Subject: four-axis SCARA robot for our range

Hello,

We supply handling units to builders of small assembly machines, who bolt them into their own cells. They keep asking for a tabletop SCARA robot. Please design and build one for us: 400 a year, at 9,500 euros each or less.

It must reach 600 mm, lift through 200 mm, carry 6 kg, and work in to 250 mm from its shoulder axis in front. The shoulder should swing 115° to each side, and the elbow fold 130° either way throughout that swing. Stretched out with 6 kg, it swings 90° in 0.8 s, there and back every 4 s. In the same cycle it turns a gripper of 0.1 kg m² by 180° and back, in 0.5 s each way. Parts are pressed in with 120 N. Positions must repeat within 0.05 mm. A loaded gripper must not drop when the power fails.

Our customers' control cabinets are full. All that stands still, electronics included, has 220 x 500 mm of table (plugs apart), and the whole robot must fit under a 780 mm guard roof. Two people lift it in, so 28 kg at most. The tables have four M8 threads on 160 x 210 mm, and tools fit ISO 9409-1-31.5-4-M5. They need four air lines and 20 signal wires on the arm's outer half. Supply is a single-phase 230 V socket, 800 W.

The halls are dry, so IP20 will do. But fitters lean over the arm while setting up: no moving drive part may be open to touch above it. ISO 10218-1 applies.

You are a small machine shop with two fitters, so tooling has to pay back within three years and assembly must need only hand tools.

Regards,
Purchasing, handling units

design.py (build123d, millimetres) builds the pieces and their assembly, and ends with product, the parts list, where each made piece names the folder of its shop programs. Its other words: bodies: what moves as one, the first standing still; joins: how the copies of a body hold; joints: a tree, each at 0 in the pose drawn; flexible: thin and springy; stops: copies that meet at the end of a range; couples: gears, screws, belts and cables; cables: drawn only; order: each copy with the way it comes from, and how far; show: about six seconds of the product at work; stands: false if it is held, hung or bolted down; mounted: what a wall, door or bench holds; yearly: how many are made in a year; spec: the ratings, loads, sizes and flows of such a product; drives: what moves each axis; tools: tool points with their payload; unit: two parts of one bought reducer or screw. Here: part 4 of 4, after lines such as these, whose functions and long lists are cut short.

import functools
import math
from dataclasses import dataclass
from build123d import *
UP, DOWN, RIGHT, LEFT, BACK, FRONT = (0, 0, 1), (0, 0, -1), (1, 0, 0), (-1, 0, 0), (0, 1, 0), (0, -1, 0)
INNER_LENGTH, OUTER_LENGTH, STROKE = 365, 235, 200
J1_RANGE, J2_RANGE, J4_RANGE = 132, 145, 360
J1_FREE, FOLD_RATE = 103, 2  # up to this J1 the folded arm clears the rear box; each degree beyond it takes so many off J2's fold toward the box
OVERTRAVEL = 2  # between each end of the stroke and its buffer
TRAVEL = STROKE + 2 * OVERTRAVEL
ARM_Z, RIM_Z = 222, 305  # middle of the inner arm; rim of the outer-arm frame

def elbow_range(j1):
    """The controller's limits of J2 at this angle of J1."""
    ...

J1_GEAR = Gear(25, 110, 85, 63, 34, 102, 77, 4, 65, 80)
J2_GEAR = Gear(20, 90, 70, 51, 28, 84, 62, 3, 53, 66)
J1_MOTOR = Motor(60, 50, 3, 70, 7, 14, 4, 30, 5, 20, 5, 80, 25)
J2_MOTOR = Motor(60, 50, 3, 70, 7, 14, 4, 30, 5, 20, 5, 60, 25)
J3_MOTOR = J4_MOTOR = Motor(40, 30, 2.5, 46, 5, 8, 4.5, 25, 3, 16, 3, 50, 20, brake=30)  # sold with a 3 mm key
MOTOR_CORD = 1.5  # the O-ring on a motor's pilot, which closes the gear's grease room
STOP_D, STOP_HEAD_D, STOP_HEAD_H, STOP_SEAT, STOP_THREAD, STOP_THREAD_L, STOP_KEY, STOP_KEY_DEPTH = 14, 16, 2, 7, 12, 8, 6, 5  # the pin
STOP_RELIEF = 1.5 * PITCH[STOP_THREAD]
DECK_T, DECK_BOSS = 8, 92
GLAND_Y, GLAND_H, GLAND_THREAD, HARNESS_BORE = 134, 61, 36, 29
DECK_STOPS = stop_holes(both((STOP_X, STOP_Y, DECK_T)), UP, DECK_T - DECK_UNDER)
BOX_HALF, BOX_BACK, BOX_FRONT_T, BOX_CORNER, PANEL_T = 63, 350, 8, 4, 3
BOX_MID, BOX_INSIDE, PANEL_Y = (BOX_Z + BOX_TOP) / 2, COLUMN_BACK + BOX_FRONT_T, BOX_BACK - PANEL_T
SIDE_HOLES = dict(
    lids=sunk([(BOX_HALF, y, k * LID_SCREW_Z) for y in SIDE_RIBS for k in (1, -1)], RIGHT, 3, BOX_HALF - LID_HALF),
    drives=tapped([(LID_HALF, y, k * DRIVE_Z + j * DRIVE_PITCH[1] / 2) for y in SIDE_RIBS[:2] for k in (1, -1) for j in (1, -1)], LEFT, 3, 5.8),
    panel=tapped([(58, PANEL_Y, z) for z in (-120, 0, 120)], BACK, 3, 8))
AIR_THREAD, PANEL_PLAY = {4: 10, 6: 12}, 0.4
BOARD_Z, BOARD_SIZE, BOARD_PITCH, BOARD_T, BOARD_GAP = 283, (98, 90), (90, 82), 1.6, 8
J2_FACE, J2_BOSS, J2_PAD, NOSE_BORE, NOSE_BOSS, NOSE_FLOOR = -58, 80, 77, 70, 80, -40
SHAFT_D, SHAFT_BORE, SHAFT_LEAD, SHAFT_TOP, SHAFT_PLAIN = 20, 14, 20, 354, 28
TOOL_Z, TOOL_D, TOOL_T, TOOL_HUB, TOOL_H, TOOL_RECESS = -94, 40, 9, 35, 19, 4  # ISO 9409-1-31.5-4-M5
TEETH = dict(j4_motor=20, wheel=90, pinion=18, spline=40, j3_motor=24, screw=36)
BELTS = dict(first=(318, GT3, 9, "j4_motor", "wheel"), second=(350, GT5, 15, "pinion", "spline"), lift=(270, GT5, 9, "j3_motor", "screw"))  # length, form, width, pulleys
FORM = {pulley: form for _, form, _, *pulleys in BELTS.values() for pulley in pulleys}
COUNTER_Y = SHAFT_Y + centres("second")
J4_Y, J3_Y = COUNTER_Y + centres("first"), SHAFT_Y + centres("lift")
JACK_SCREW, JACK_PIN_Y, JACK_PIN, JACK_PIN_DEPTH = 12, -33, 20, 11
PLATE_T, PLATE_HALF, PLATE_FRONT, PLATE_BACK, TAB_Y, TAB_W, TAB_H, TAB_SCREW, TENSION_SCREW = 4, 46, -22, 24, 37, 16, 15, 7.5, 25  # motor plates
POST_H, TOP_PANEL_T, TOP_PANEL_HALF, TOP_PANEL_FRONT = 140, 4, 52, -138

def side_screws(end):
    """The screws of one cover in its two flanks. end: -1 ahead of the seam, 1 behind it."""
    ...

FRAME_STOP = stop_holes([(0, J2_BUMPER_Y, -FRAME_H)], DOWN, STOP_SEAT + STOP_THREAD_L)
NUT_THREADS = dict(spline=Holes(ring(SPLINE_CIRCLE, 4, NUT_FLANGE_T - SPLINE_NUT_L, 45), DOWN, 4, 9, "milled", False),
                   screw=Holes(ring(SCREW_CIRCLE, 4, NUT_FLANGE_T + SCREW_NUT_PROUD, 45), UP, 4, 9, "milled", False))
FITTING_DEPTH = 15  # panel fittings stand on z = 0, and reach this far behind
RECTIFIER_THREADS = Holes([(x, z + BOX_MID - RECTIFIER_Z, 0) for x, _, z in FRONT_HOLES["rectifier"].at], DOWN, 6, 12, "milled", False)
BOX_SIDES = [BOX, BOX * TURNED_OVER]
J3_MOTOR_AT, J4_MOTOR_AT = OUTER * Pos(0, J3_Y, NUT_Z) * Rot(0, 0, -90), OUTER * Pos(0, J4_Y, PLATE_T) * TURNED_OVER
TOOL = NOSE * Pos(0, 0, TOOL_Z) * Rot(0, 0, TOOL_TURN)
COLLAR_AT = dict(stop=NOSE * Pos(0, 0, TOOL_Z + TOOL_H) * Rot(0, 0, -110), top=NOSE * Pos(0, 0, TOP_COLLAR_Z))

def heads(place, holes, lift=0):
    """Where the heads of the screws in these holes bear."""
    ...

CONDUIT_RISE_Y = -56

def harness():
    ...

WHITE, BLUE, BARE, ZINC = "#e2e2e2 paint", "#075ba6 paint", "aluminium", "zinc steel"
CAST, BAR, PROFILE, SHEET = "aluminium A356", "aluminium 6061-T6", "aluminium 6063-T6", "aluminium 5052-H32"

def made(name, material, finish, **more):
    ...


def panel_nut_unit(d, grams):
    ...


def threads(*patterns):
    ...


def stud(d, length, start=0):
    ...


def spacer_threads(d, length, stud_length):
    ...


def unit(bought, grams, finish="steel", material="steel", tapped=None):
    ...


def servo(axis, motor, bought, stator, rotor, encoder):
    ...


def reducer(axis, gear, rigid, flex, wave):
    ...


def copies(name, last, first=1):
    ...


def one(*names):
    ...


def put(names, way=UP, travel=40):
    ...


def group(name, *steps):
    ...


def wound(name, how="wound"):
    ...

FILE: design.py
def hinge(name, on, moves, y, limit=None, **more):
    return {"name": name, "type": "hinge", "on": on, "moves": moves, "at": [0, y, RIM_Z], "axis": list(UP), **({"range": [-limit, limit]} if limit else {}), **more}


def pose(j1, j2, j3, j4, seconds):
    rise = Vector(0, CONDUIT_RISE_Y).rotate(Axis.Z, j1)
    return {"move": {"J1": j1, "J2": j2, "J3": j3, "J4": j4, "swivel": -j2, "base swivel": round(math.degrees(math.atan2(rise.X, GLAND_Y - rise.Y)))}, "seconds": seconds}


def lid_screws(side, top):
    """The screws of one box side into the top or the bottom lid."""
    return [f"Side screw-{6 * side + k + 1}" for k, head in enumerate(heads(BOX_SIDES[side], SIDE_HOLES["lids"])) if (head.position.Z > BOX_MID) == top]


def way_of(place, way):
    return (place * Pos(way)).position - place.position


STANDARD = {
    "ISO4762 M3x8": ("Drive screw", "Controller screw", "Supply screw", "Pulley screw"), "ISO4762 M3x20": ("J2 ring screw", "J2 flange screw"),
    "ISO4762 M4x8": ("Resistor screw",), "ISO4762 M4x10": ("Small motor screw", "Lug screw", "Conduit flange screw"), "ISO4762 M4x12": ("Spline pulley screw", "Collar screw"),
    "ISO4762 M4x14": ("J1 motor screw", "J2 motor screw", "Nut housing screw"), "ISO4762 M4x16": ("Screw pulley screw",), "ISO4762 M4x20": ("J1 ring screw", "J1 flange screw"),
    "ISO4762 M4x25": ("Screw ring screw",), "ISO4762 M5x12": ("Deck screw", "Hub screw", "Arm screw", "Motor plate screw"), "ISO4762 M5x20": ("Countershaft housing screw",),
    "ISO4762 M6x16": ("Box bolt",), "ISO4762 M6x20": ("Rectifier screw",),
    "ISO7380 M3x5": ("Bracket screw",), "ISO7380 M3x6": ("Inlet screw", "Board screw", "Battery screw"), "ISO7380 M3x8": ("Rear panel screw",),
    "ISO7380 M4x8": ("Floor screw", "Keeper screw", "Earth screw", "Cover side screw"), "ISO7380 M4x10": ("Post screw",), "ISO7380 M4x14": ("Spline ring screw", "Cover top screw", "Panel earth screw"),
    "ISO10642 M3x8": ("Joint cap screw",), "ISO10642 M3x10": ("Lid screw",), "ISO10642 M3x12": ("End cap screw",), "ISO10642 M3x16": ("Side screw",),
    f"ISO4017 M4x{TENSION_SCREW}": ("J3 tension screw", "J4 tension screw"), f"ISO4017 M4x{JACK_SCREW}": ("Countershaft jack screw",),
    "ISO4032 M4": ("Lock nut", "Earth nut"), "ISO4026 M5x6": ("Tool set screw",),
    "ISO7089 M5": ("Slot washer",), "ISO7089 M6": ("Rectifier washer",), "ISO2338 5x14": ("Deck dowel", "Arm dowel"), f"ISO2338 5x{JACK_PIN}": ("Jack pin",),
    f"ORING {J1_MOTOR.pilot}x{MOTOR_CORD}": ("Motor seal",), "BEARING 6000": ("Bearing outer ring", "Bearing inner ring")}
PLATED = ("Rectifier screw", "Cover side screw", "Cover top screw", "Side screw", "Lid screw", "Joint cap screw", "Rear panel screw", "Earth screw", "Earth nut", "Panel earth screw")
BALL_SCREW = "ball screw 20 x 20, hollow, with spline grooves and a rotary nut in its support bearing"
BALL_SPLINE = "rotary ball spline nut 20 in its support bearing"
SMALL_MOTOR = "AC servo motor 230 V 100 W 0.32 Nm, 40 square, with 24 V holding brake 0.32 Nm and multi-turn absolute encoder"
SWIVEL_FITTING, BASE_FITTING = (f"{form} swivel conduit fitting M36 x 1.5 for 36 conduit" for form in ("45 degree", "straight"))
J3_RATIO, J4_RATIO = TEETH["screw"] / TEETH["j3_motor"], TEETH["wheel"] / TEETH["j4_motor"] * TEETH["spline"] / TEETH["pinion"]
SMALL_TORQUE, EFFICIENCY = 0.32, 0.9
LIFT_FORCE, ROLL_TORQUE = round(SMALL_TORQUE * J3_RATIO * math.tau * 1000 / SHAFT_LEAD * EFFICIENCY), round(SMALL_TORQUE * J4_RATIO * EFFICIENCY, 1)
ELBOW_Y, TOOL_Y = -INNER_LENGTH, -INNER_LENGTH - OUTER_LENGTH

product = {
    "name": "SCARA robot, 600 mm reach, with shaft hood and built-in drives",
    "yearly": 400,
    "pieces": {
        **made("Base column", CAST, WHITE), **made("Floor plate", SHEET, BARE), **made("J1 motor flange", BAR, WHITE, threads=threads(DECK_STOPS["thread"])),
        **made("J1 output flange", BAR, BARE), **made("J2 output flange", BAR, BARE),
        **made("Swing stop screw", "alloy steel 42CrMo4", ZINC, threads=stud(STOP_THREAD, STOP_SEAT + STOP_THREAD_L, STOP_SEAT + STOP_RELIEF)),
        **made("Box front", BAR, WHITE), **made("Box side", PROFILE, WHITE), **made("Box lid", BAR, WHITE), **made("Rear panel", SHEET, WHITE), **made("Safety board", "FR4", "green"),
        **made("Inner arm", PROFILE, WHITE), **made("End cap", BAR, BLUE), **made("Joint cap", SHEET, BLUE), **made("Hub washer", "free-cutting steel 11SMnPb30", "blackened steel"),
        **made("Pulley washer", "free-cutting steel 11SMnPb30", "blackened steel"), **made("Outer arm frame", CAST, BLUE, threads=threads(FRAME_STOP["thread"])),
        **made("Front cover", "PC-ABS V0", "#f1f1f1 plastic"), **made("Rear cover", "PC-ABS V0", "#f1f1f1 plastic"), **made("Cover lug", "mild steel S235", ZINC),
        **made("Harness bracket", "steel DC01", ZINC), **made("Bearing cap", "steel DC01", ZINC),
        **made("Top panel", SHEET, BLUE), **made("Conduit flange", BAR, BLUE), **made("Nut housing", BAR, BARE), **made("Nut plate", BAR, BARE), **made("Motor plate", "mild steel S235", ZINC),
        **made("Countershaft housing", BAR, BARE), **made("Countershaft", "steel C45", "blackened steel"), **made("Spline pulley", BAR, BARE), **made("Screw pulley", BAR, BARE),
        **made("Top collar", "free-cutting steel 11SMnPb30", "blackened steel"), **made("Stop collar", "free-cutting steel 11SMnPb30", "chrome"), **made("Tool flange", "free-cutting steel 11SMnPb30", "chrome"),
        **{name: {"bought": size, **({"finish": ZINC} if name in PLATED else {})} for size, names in STANDARD.items() for name in names},
        **servo("J1", J1_MOTOR, "AC servo motor 230 V 400 W 1.27 Nm, 60 square, with shaft seal and multi-turn absolute encoder", 750, 370, 80),
        **servo("J2", J2_MOTOR, "AC servo motor 230 V 200 W 0.64 Nm, 60 square, with shaft seal and multi-turn absolute encoder", 470, 250, 80),
        **servo("J3", J3_MOTOR, SMALL_MOTOR, 260, 110, 40), "J3 brake": unit(SMALL_MOTOR, 190),
        **servo("J4", J4_MOTOR, SMALL_MOTOR, 260, 110, 40), "J4 brake": unit(SMALL_MOTOR, 190),
        **reducer("J1", J1_GEAR, 520, 660, 155), **reducer("J2", J2_GEAR, 320, 410, 105),
        "Shaft": unit(BALL_SCREW, 500, "chrome"), "Screw nut": unit(BALL_SCREW, 210, tapped=threads(NUT_THREADS["screw"])), "Screw nut ring": unit(BALL_SCREW, 130),
        "Spline nut": unit(BALL_SPLINE, 250, "chrome", tapped=threads(NUT_THREADS["spline"])), "Spline nut ring": unit(BALL_SPLINE, 130, "chrome"),
        **{name: unit(f"toothed belt {BELTS[key][0]}-{BELTS[key][1].pitch}GT-{BELTS[key][2]}", grams, "black rubber", "rubber CR")
           for name, key, grams in (("J4 first belt", "first", 7), ("J4 second belt", "second", 21), ("J3 belt", "lift", 10))},
        **{name: unit(f"timing pulley {FORM[kind].pitch}GT, {TEETH[kind]} teeth, for a {BELTS[key][2]} mm belt, {more} with keyway", grams, BARE, "aluminium") for name, kind, key, more, grams in (
            ("J3 motor pulley", "j3_motor", "lift", "two flanges, bore 8", 42), ("J4 motor pulley", "j4_motor", "first", "two flanges, bore 8", 10),
            ("Countershaft wheel", "wheel", "first", "bore 10", 115), ("Countershaft pinion", "pinion", "second", "two flanges, bore 10", 23))},
        "Bearing spring": unit("bearing preload wave spring for a 26 bore, 2.8 free, 67 N at 2", 1, material="spring steel"), "Countershaft spacer": unit("spacer ring 10 x 14 x 3", 2),
        "Shaft circlip": {**unit("circlip DIN 471 20 x 1.2", 1, "blackened steel", "spring steel"), "flexible": True},
        "Hub key": unit("parallel key DIN 6885 A 5 x 5 x 20", 4), "Pulley key": unit("parallel key DIN 6885 A 3 x 3 x 16", 1), "Countershaft key": unit("parallel key DIN 6885 A 3 x 3 x 28", 2),
        "Stroke buffer": unit("urethane buffer ring 32 x 19.5 x 4", 2, "black rubber", "TPU"),
        "Cable tie": unit("cable tie 4.8 x 200", 1, "black plastic", "PA6"),
        "Swing stop": unit("urethane stop 24 x 13.5 x 18, 95 Shore A, counterbored", 6, "white plastic", "TPU"), "Seat plug": unit("blanking plug for a 14 hole", 0.3, "white plastic", "LDPE"),
        "Post": unit("hexagon spacer M4 x 180, male and female", 41, BARE, "aluminium", spacer_threads(4, POST_H - NOSE_FLOOR, 7)),
        "Motor post": unit("hexagon spacer M5 x 40, male and female", 25, ZINC, "steel", spacer_threads(5, -NOSE_FLOOR, 7)),
        "Board spacer": unit("hexagon spacer M3 x 8, male and female", 2, "brass", "brass", spacer_threads(3, BOARD_GAP, PANEL_T)),
        "Base gland": unit(BASE_FITTING, 50, "chrome", "aluminium", stud(GLAND_THREAD, DECK_T)), "Gland sleeve": unit(BASE_FITTING, 60, "chrome", "aluminium"),
        "Swivel base": unit(SWIVEL_FITTING, 15, "#262626 plastic", "PA6", stud(GLAND_THREAD, 12)), "Swivel elbow": unit(SWIVEL_FITTING, 55, "#262626 plastic", "PA6"),
        "Swivel nut": unit(SWIVEL_FITTING, 55, "chrome", "aluminium"),
        "Servo drive": unit("servo drive module 320 V DC bus, 2.8 A rated, 8.5 A peak, with quick-stop input, two-channel safe torque off, dynamic brake and a contact for the holding brake, "
                            "cooled through its base", 240, "dark grey plastic", "aluminium"),
        "Braking resistor": unit("braking resistor 100 ohm 100 W in an aluminium case, with thermostat and lead", 115, BARE, "aluminium"),
        "Rectifier": unit("rectifier module 230 V 1 kW to 320 V DC, with inrush limiter, bus capacitors and brake chopper", 300, BARE, "aluminium", threads(RECTIFIER_THREADS)),
        "Logic supply": unit("power supply 230 V to 24 V 75 W", 200, BARE, "aluminium"),
        "Motion controller": unit("robot motion controller module 24 V 5 W, with two Ethernet ports, drive bus, coupled axis limits, 12 digital inputs and 8 outputs", 90, "dark grey plastic", "aluminium"),
        "Mains inlet": unit("mains inlet IEC 60320 C14, 250 V 10 A, with two-pole switch, two fuses T 6.3 A and filter", 70, "black plastic", "PA6-GF30 V0"),
        "Safety socket": unit("panel socket M12, 12 poles, for the cell's stop loops, guard loops and reset", 15, "nickel", "brass", stud(12, FITTING_DEPTH)),
        "Pendant socket": unit("panel socket M12, 17 poles, for a teach pendant with stop button, mode key and enabling switch", 15, "nickel", "brass", stud(12, FITTING_DEPTH)),
        "Network socket": unit("panel socket M12, D-coded, Ethernet", 15, "nickel", "brass", stud(12, FITTING_DEPTH)),
        "Stop button": unit("emergency stop button 16 mm, two break contacts, 24 V 1 A", 20, "red plastic", "PA6", stud(16, 30)),
        **{name: unit("push button 12 mm, one make contact, 24 V 1 A", 8, "chrome", "brass", stud(12, FITTING_DEPTH)) for name in ("Brake button", "Reset button")},
        "Status lamp": unit("panel lamp 12 mm, LED 24 V 0.4 W", 6, "#2d6fd0 plastic", "PC", stud(12, FITTING_DEPTH)),
        "Encoder battery": unit("panel battery box with lid, fuse and four lithium thionyl chloride cells ER14505, 3.6 V 2.4 Ah, each behind its diode", 100, "black plastic", "PA6"),
        **{name: unit("D-sub socket, 25 poles, with snap-in crimp contacts", 12, "nickel") for name in ("User socket", "Signal socket")},
        "User socket screw": unit("D-sub jack screw M3, male and female", 1, "nickel", "brass", spacer_threads(3, 5, 5)),
        "Earth tag": unit("crimp ring terminal M4", 1, "tin", "copper"), "Earth washer": unit("toothed lock washer DIN 6798 A 4.3", 0.2, ZINC),
        "Small panel nut": panel_nut_unit(10, 2), "Panel nut": panel_nut_unit(12, 2), "Stop button nut": panel_nut_unit(16, 4),
        "Small air fitting": unit("bulkhead push-in union 4 mm, M10 x 1", 12, "nickel", "brass", stud(AIR_THREAD[4], FITTING_DEPTH)),
        "Large air fitting": unit("bulkhead push-in union 6 mm, M12 x 1", 17, "nickel", "brass", stud(AIR_THREAD[6], FITTING_DEPTH))},
    "bodies": {
        "base": one("Base column"),
        "J1 rotor": one("J1 rotor", "J1 wave generator", "Hub key", "Hub washer", "Hub screw"),
        "inner arm": [*one("Inner arm", "J1 flexspline", "J1 flange seal", "J1 output flange", "J2 flexspline", "J2 flange seal", "J2 output flange"), *copies("J1 flange screw", 12), *copies("J2 flange screw", 12),
                      *copies("Arm dowel", 2), *copies("Arm screw", 16), *copies("Joint cap", 2), *copies("Joint cap screw", 4), *copies("End cap", 2), *copies("End cap screw", 4)],
        "outer arm": [*one("Outer arm frame", "J2 rigid ring", "J2 ring seal", "J2 motor", "J2 encoder", "J3 motor", "J3 brake", "J3 encoder", "J4 motor", "J4 brake", "J4 encoder", "Spline nut ring", "Screw nut ring",
                           "Countershaft housing", "Bearing spring", "Bearing cap", "Nut housing", "Nut plate", "J3 tension screw", "J4 tension screw", "J3 belt", "J4 first belt", "J4 second belt", "Top panel", "Brake button", "Status lamp",
                           "Conduit flange", "Swivel base", "Front cover", "Rear cover"),
                      "Harness bracket-2", *copies("Bracket screw", 4, 3), "Cable tie-2", "Motor seal-2", *copies("Small panel nut", 4, 3), *copies("Panel nut", 10, 7),
                      "Swing stop-3", "Swing stop screw-3", *copies("Earth washer", 5, 3), *copies("Earth tag", 7, 5), *copies("Earth screw", 4, 2),
                      "User socket-2", *copies("User socket screw", 4, 3), *copies("Small air fitting", 4, 3), *copies("Large air fitting", 4, 3),
                      *[copy for name, count in (("J2 ring screw", 16), ("J2 motor screw", 4), ("Spline ring screw", 6), ("Bearing outer ring", 2), ("Keeper screw", 2), ("Motor post", 4),
                                                 ("Jack pin", 2), ("Countershaft jack screw", 2),
                                                 ("Motor plate", 2), ("Slot washer", 12), ("Countershaft housing screw", 4), ("Motor plate screw", 8), ("Lock nut", 4), ("Small motor screw", 4),
                                                 ("Nut housing screw", 4), ("Screw ring screw", 6), ("Cover lug", 2), ("Lug screw", 4), ("Post", 4), ("Post screw", 4), ("Conduit flange screw", 4),
                                                 ("Cover top screw", 6), ("Cover side screw", 4)) for copy in copies(name, count)]],
        "J2 rotor": [*one("J2 rotor", "J2 wave generator"), "Hub key-2", "Hub washer-2", "Hub screw-2"],
        "spline nut": [*one("Spline nut", "Spline pulley"), *copies("Spline pulley screw", 4)],
        "shaft": [*one("Shaft", "Top collar", "Shaft circlip", "Stop collar", "Tool flange", "Tool set screw"), *copies("Collar screw", 3), *copies("Stroke buffer", 2)],
        "screw nut": [*one("Screw nut", "Screw pulley"), *copies("Screw pulley screw", 4)],
        "J3 rotor": one("J3 rotor", "J3 motor pulley", "Pulley key", "Pulley washer", "Pulley screw"),
        "countershaft": [*one("Countershaft", "Countershaft spacer", "Countershaft key", "Countershaft wheel", "Countershaft pinion"), *copies("Bearing inner ring", 2), "Pulley washer-3", "Pulley screw-3"],
        "J4 rotor": [*one("J4 rotor", "J4 motor pulley"), "Pulley key-2", "Pulley washer-2", "Pulley screw-2"],
        "swivel": one("Swivel elbow", "Swivel nut"),
        "base swivel": one("Gland sleeve")},
    # Both conduit fittings and every screw of a gear, hub, pulley, collar, stop, motor plate or the tool flange go in with medium threadlocker, and the keys with retaining compound
    "joins": [*[[pin, "Base column-1", "press"] for pin in copies("Deck dowel", 2)], ["Arm dowel-1", "J1 output flange-1", "press"], ["Arm dowel-2", "J2 output flange-1", "press"],
              *[[pin, "Outer arm frame-1", "press"] for pin in copies("Jack pin", 2)], *[[cap, "J1 motor flange-1", "press"] for cap in copies("Seat plug", 2)],
              *[[race, "Countershaft-1", "press"] for race in copies("Bearing inner ring", 2)],
              *[[clamp, "Shaft-1", "clamp"] for clamp in one("Top collar", "Stop collar", "Tool flange")], *[[buffer, "Shaft-1", "press"] for buffer in copies("Stroke buffer", 2)],
              *[[f"Cable tie-{k}", f"Harness bracket-{k}", "tie"] for k in (1, 2)]],
    "joints": [  # the swing stops are met a degree past the ranges of J1 and J2, which are the controller's; J3 is given from buffer to buffer
        hinge("J1", "base", "inner arm", 0, J1_RANGE),
        # Beside the rear box J2's limits follow J1, in straight lines between these rows. They are locked in the controller, and hold in every mode for the pose in which a quick stop would end.
        hinge("J2", "inner arm", "outer arm", ELBOW_Y, J2_RANGE, limits=[{"J1": j1, "range": elbow_range(j1)} for j1 in (-J1_RANGE, -J1_FREE, J1_FREE, J1_RANGE)]),
        hinge("J4", "outer arm", "spline nut", TOOL_Y, J4_RANGE),
        {"name": "J3", "type": "slide", "on": "spline nut", "moves": "shaft", "at": [0, TOOL_Y, RIM_Z], "axis": list(UP), "range": [-TRAVEL, 0]},
        hinge("J1 rotor", "base", "J1 rotor", 0), hinge("J2 rotor", "outer arm", "J2 rotor", ELBOW_Y), hinge("screw nut", "outer arm", "screw nut", TOOL_Y),
        hinge("J3 rotor", "outer arm", "J3 rotor", ELBOW_Y + J3_Y), hinge("countershaft", "outer arm", "countershaft", ELBOW_Y + COUNTER_Y), hinge("J4 rotor", "outer arm", "J4 rotor", ELBOW_Y + J4_Y),
        hinge("swivel", "outer arm", "swivel", ELBOW_Y, slack=True), hinge("base swivel", "base", "base swivel", GLAND_Y, slack=True)],
    "stops": [{"joint": "J3", "at": -TRAVEL, "between": one("Stroke buffer", "Screw pulley")}, {"joint": "J3", "at": 0, "between": ["Stroke buffer-2", "Spline nut-1"]}],
    "couples": [
        {"follows": "J1 rotor", "drive": "J1", "ratio": -J1_GEAR.ratio, "between": one("J1 wave generator", "J1 flexspline"), "unit": True},
        {"follows": "J2 rotor", "drive": "J2", "ratio": J2_GEAR.ratio, "between": one("J2 wave generator", "J2 flexspline"), "unit": True},
        # While J4 turns, the J3 motor also turns the screw nut with the shaft, so that the height stays. Only its share for J3 is coupled here
        {"follows": "screw nut", "drive": "J3", "ratio": -360 / SHAFT_LEAD, "between": one("Screw nut", "Shaft"), "unit": True},
        {"follows": "J3 rotor", "drive": "screw nut", "between": one("J3 motor pulley", "Screw pulley"), "belt": "J3 belt-1"},
        {"follows": "countershaft", "drive": "J4", "between": one("Countershaft pinion", "Spline pulley"), "belt": "J4 second belt-1"},
        {"follows": "J4 rotor", "drive": "countershaft", "between": one("J4 motor pulley", "Countershaft wheel"), "belt": "J4 first belt-1"}],
    # J1 and J2 are rated as their gears are; their motors give 51 and 26 N m through a warm gear. J1's drive limits it to 4.4 rad/s, for the sake of its stops.
    # Shaft and payload put 0.21 N m on both nuts, and would run down through either one. The brakes hold 0.48 N m at the screw nut and 3.2 N m at the spline nut.
    "drives": [
        {"joint": "J1", "by": one("J1 motor", "J1 rotor"), "rated": 39, "peak": 98, "speed": 252},
        {"joint": "J2", "by": one("J2 motor", "J2 rotor"), "rated": 25, "peak": 56, "speed": 600},
        {"joint": "J3", "by": one("J3 motor", "J3 rotor"), "rated": LIFT_FORCE, "peak": 3 * LIFT_FORCE, "speed": 1100, "brake": True, "with": "J4"},
        {"joint": "J4", "by": one("J4 motor", "J4 rotor"), "rated": ROLL_TORQUE, "peak": round(3 * ROLL_TORQUE, 1), "speed": 2000, "brake": True}],
    "tools": [{"on": "Tool flange-1", "at": [0, TOOL_Y, RIM_Z + TOOL_Z], "payload_kg": 6}],

    # Mains, 230 V 4 A: from the inlet with its switch, fuse and filter to the rectifier and the logic supply.
    # Earth: from the inlet to the earth screw on the rear panel, and from there to the box front with the column, and to the outer-arm frame and on to the top panel. The faces between the box's pieces
    # and under the tags are left bare, and each mains, bus and motor lead has an earth core to the case of its unit. Nothing live lies in the inner arm.
    # DC bus, 320 V 3 A (9 A peak): from the rectifier, one lead to each of the four servo drives. At 390 V its chopper switches in the braking resistor, 1.5 kW, against the 0.4 kW of a loaded J1
    # stopping; the resistor's thermostat shuts the rectifier off.
    # Motors: each has its own drive, and a lead of 4 x 0.5 mm2 (J1 2.8 A, 8.5 A peak; J2 1.6 A, 4.8 A; J3 and J4 1.1 A, 3.3 A). J2, J3 and J4 go through the conduit.
    # Encoders, 5 V 0.1 A from their drives: one lead each, which also carries the 3.6 V of the encoder battery, fed through a resistor and a diode on the safety board.
    # Logic, 24 V 3.1 A, of which at most 2.7 A are drawn: from the logic supply to the safety board, and from there to the motion controller, the pendant and, with the drive bus, the quick-stop line
    # and both torque-off lines, to each drive.
    # A drive that has tripped, or has no power or no torque, shorts its motor's windings.
    # Brakes of J3 and J4, 24 V 0.3 A each: fed through a delayed relay and the brake contacts of both their drives, switched by the safety board and quenched by a suppressor diode.
    # The brake button frees them by hand; the shorted motors then let the shaft sink slowly. Status lamp, 24 V 20 mA: switched by the board.
    # Inputs and outputs, 24 V 0.5 A in all: from the motion controller to the signal socket. The network socket and the pendant's Ethernet go to the motion controller too.
    # User lines: 25 cores and four air tubes from the rear panel to the top panel. There is no fan: the box's walls give off its 50 W, and the column the braking resistor's heat.
    "cables": harness(),
    # A wave generator is eased into its gear once that is bolted down, and the closed belts are laid in loose with their pulleys and pulled on at the steps named
    # The leads of J1 and of the resistor are plugged on the bench and fed through the window. The harness is made up on the top panel, with conduit and both fittings, before its plugs are
    # crimped on; these then pass the deck's hole one by one. The drives are plugged through the open rear, and the safety board from above, before the top lid goes on.
    "order": [
        group("column", one("Base column"), put(copies("Deck dowel", 2)), put("Floor plate-1", DOWN), put(copies("Floor screw", 4), DOWN)),
        {"put": ["@column"]},
        group("J1 motor", one("J1 motor", "J1 rotor", "J1 encoder"), put("Hub key-1", RIGHT), put("Motor seal-1")),
        group("shoulder", one("J1 motor flange"), put("J1 ring seal-1"), put(one("J1 rigid ring", "J1 flexspline", "J1 wave generator")), put(copies("J1 ring screw", 16), DOWN),
              put("@J1 motor", DOWN, 50), put(copies("J1 motor screw", 4), DOWN, 125), put("Hub washer-1"), put("Hub screw-1"), put("J1 flange seal-1"), put("J1 output flange-1"),
              put(copies("J1 flange screw", 12)), put("Arm dowel-1"), put(one("Harness bracket", "Braking resistor"), DOWN), put(copies("Bracket screw", 2) + copies("Resistor screw", 4), DOWN)),
        put("@shoulder", UP, 130), put(copies("Deck screw", 8), UP, 70),
        group("box frame", one("Box front"), put("Rectifier-1", BACK), put(copies("Rectifier washer", 4), FRONT), put(copies("Rectifier screw", 4), FRONT), put("Motion controller-1", BACK),
              put(copies("Controller screw", 4), BACK), put("Earth washer-2", BACK), put("Earth tag-4", BACK), put("Earth screw-1", BACK),
              put("Box lid-1", DOWN), put(copies("Lid screw", 2), DOWN), put("Logic supply-1", UP, 50), put(copies("Supply screw", 4), UP, 50)),
        put("@box frame", BACK, 30), put(copies("Box bolt", 6), BACK, 200),
        group("inner arm", one("Inner arm"), put("End cap-1", BACK), put("End cap-2", FRONT), put(copies("End cap screw", 4), DOWN)),
        put("@inner arm", UP, 70), put(copies("Arm screw", 8)), put("Joint cap-1"), put(copies("Joint cap screw", 2)),
        group("J2 motor", one("J2 motor", "J2 rotor", "J2 encoder"), put("Hub key-2", LEFT), put("Motor seal-2", DOWN)),
        group("countershaft bearings", one("Countershaft"), put(one("Bearing outer ring", "Bearing inner ring"), DOWN, 50), put(["Bearing outer ring-2", "Bearing inner ring-2"])),
        group("countershaft", one("Countershaft housing"), put("@countershaft bearings", UP, 90), put("Bearing spring-1"), put("Bearing cap-1"), put(copies("Keeper screw", 2)),
              put("Countershaft spacer-1", DOWN), put("Countershaft key-1", RIGHT), put("Countershaft wheel-1", DOWN), put("Countershaft pinion-1", DOWN), put("Pulley washer-3", DOWN), put("Pulley screw-3", DOWN),
              put(copies("Lock nut", 4, 3), FRONT), put(copies("Countershaft jack screw", 2), FRONT)),
        group("J4 drive", ["Motor plate-2"], put("Lock nut-2", BACK), put("J4 tension screw-1", BACK), put(one("J4 motor", "J4 rotor", "J4 brake", "J4 encoder")), put(copies("Small motor screw", 4, 3), UP, 115),
              put("Pulley key-2", way_of(J4_MOTOR_AT, RIGHT)), put("J4 motor pulley-1", DOWN), put("Pulley washer-2", DOWN), put("Pulley screw-2", DOWN)),
        group("J3 drive", one("Motor plate"), put("Lock nut-1", BACK), put("J3 tension screw-1", BACK), put(one("J3 motor", "J3 rotor", "J3 brake", "J3 encoder"), DOWN, 50),
              put(copies("Small motor screw", 2), DOWN, 115), put("Pulley key-1", way_of(J3_MOTOR_AT, RIGHT)), put("J3 motor pulley-1"), put("Pulley washer-1"), put("Pulley screw-1")),
        group("top panel", one("Top panel"), put([*one("Conduit flange", "Brake button", "Status lamp"), "User socket-2", *copies("Small air fitting", 4, 3), *copies("Large air fitting", 4, 3)]),
              put(copies("User socket screw", 4, 3)), put(copies("Small panel nut", 4, 3) + copies("Panel nut", 10, 7), DOWN), put(copies("Conduit flange screw", 4), DOWN), put(one("Swivel base", "Swivel elbow", "Swivel nut")),
              *[put(name, DOWN) for name in ("Earth washer-5", "Earth tag-7", "Earth screw-4", "Harness bracket-2")], put(copies("Bracket screw", 4, 3), DOWN), wound("Cable tie-2", "tied")),
        group("outer arm", one("Outer arm frame"), put(copies("Jack pin", 2)), put("J2 ring seal-1", DOWN), put(one("J2 rigid ring", "J2 flexspline", "J2 wave generator"), DOWN), put(copies("J2 ring screw", 16), UP, 80),
              put("@J2 motor", UP, 90), put(copies("J2 motor screw", 4), UP, 100), put("Hub washer-2", DOWN), put("Hub screw-2", DOWN), put("J2 flange seal-1", DOWN), put("J2 output flange-1", DOWN),
              put(copies("J2 flange screw", 12), DOWN), put("Arm dowel-2", DOWN), put("Swing stop-3", DOWN), put("Swing stop screw-3", DOWN),
              put(one("Spline nut ring", "Spline nut"), DOWN, 70), put(copies("Spline ring screw", 6), DOWN), put("Spline pulley-1", UP, 50), put(copies("Spline pulley screw", 4)),
              put(copies("Motor post", 4) + copies("Earth washer", 4, 3), UP, 60), put(copies("Earth tag", 6, 5), UP, 60), put(copies("Earth screw", 3, 2), UP, 60),
              put("@countershaft", UP, 60), wound("J4 second belt-1"), put(copies("Slot washer", 4)), put(copies("Countershaft housing screw", 4)),
              put("@J4 drive", UP, 60), wound("J4 first belt-1"), put(copies("Slot washer", 12, 9)), put(copies("Motor plate screw", 8, 5)),
              put("Nut housing-1"), put(copies("Nut housing screw", 4)), put("Nut plate-1"), put(one("Screw nut ring", "Screw nut", "Shaft"), UP, 240), put(copies("Screw ring screw", 6)),
              put("Screw pulley-1", UP, 245), put(copies("Screw pulley screw", 4)), put("@J3 drive", UP, 120), wound("J3 belt-1"), put(copies("Slot washer", 8, 5)), put(copies("Motor plate screw", 4)),
              put("Stroke buffer-1"), put("Top collar-1"), put("Shaft circlip-1"), put("Collar screw-1", way_of(COLLAR_AT["top"], FRONT)),
              put("Stroke buffer-2", DOWN), put("Stop collar-1", DOWN), put("Tool flange-1", DOWN), put("Tool set screw-1", way_of(TOOL, BACK)), put("Collar screw-3", way_of(TOOL, FRONT)),
              put("Collar screw-2", way_of(COLLAR_AT["stop"], FRONT)),
              put(copies("Cover lug", 2)), put(copies("Lug screw", 4)), put(copies("Post", 4), UP, 60), put("@top panel"), put(copies("Post screw", 4))),
        put("@outer arm", UP, 70), put(copies("Arm screw", 16, 9), DOWN), put("Joint cap-2", DOWN), put(copies("Joint cap screw", 4, 3), DOWN),
        put(one("Base gland", "Gland sleeve")), wound("Cable tie-1", "tied"), put(copies("Swing stop", 2) + copies("Seat plug", 2)), put(copies("Swing stop screw", 2)),
        *[step for k, way in enumerate((RIGHT, LEFT)) for step in (
            group(f"side {k + 1}", [f"Box side-{k + 1}"], put([f"Servo drive-{k + 1}", f"Servo drive-{k + 3}"], -Vector(way)),
                  put(copies("Drive screw", 4 * k + 4, 4 * k + 1) + copies("Drive screw", 4 * k + 12, 4 * k + 9), -Vector(way), 50)),
            put(f"@side {k + 1}", way, 60), put(lid_screws(k, top=False), way))],
        group("rear panel", one("Rear panel"),
              put([*one("Mains inlet", "Safety socket", "Network socket", "Pendant socket", "Signal socket", "Stop button", "Reset button", "User socket", "Encoder battery"),
                   *copies("Small air fitting", 2), *copies("Large air fitting", 2)], BACK, 50),
              put(copies("Inlet screw", 2) + copies("User socket screw", 2) + copies("User socket screw", 6, 5) + copies("Battery screw", 2), BACK),
              put([*copies("Small panel nut", 2), *copies("Panel nut", 6), "Stop button nut-1", *copies("Board spacer", 4)], FRONT),
              put("Panel earth screw-1", BACK), *[put(name, FRONT) for name in ("Earth washer-1", "Earth tag-1", "Earth nut-1", "Earth tag-2", "Earth tag-3", "Earth nut-2")], put("Safety board-1", FRONT), put(copies("Board screw", 4), FRONT)),
        put("@rear panel", BACK, 60), put(copies("Rear panel screw", 6) + copies("Rear panel screw", 10, 9), BACK),
        put("Box lid-2"), put(copies("Lid screw", 4, 3)), put(lid_screws(0, top=True), RIGHT), put(lid_screws(1, top=True), LEFT), put(copies("Rear panel screw", 8, 7), BACK),
        put("Front cover-1", UP, 375), {"put": one("Rear cover"), "path": [[0, 0, 4], [0, 110, 0]]}, put(copies("Cover top screw", 6)),
        *[put([f"Cover side screw-{k + 1}", f"Cover side screw-{k + 3}"], h.out) for k, h in enumerate(side_screws(1))]],
    "show": [pose(-55, -70, -OVERTRAVEL, 0, 1.1), pose(-55, -70, -170, 0, 0.5), pose(-55, -70, -10, 0, 0.5), pose(80, 85, -10, 200, 1.6), pose(80, 85, -190, 200, 0.5), pose(80, 85, -OVERTRAVEL, 200, 0.5), pose(0, 0, 0, 0, 1.2)],
    "stands": False,
    "mounted": one("Base column"),
    "spec": {"grams": 22000,
             "volts": 230, "watts": 800, "ip": 20, "mates": [["Tool flange-1", "PCD 31.5"]],
             "loads": [{"on": "Tool flange-1", "newtons": newtons, "way": list(way), "at": [0, TOOL_Y, RIM_Z + TOOL_Z]}  # payload; pressing a part in; J1 at its peak
                       for newtons, way in ((60, DOWN), (LIFT_FORCE, UP), (165, RIGHT))]},
}
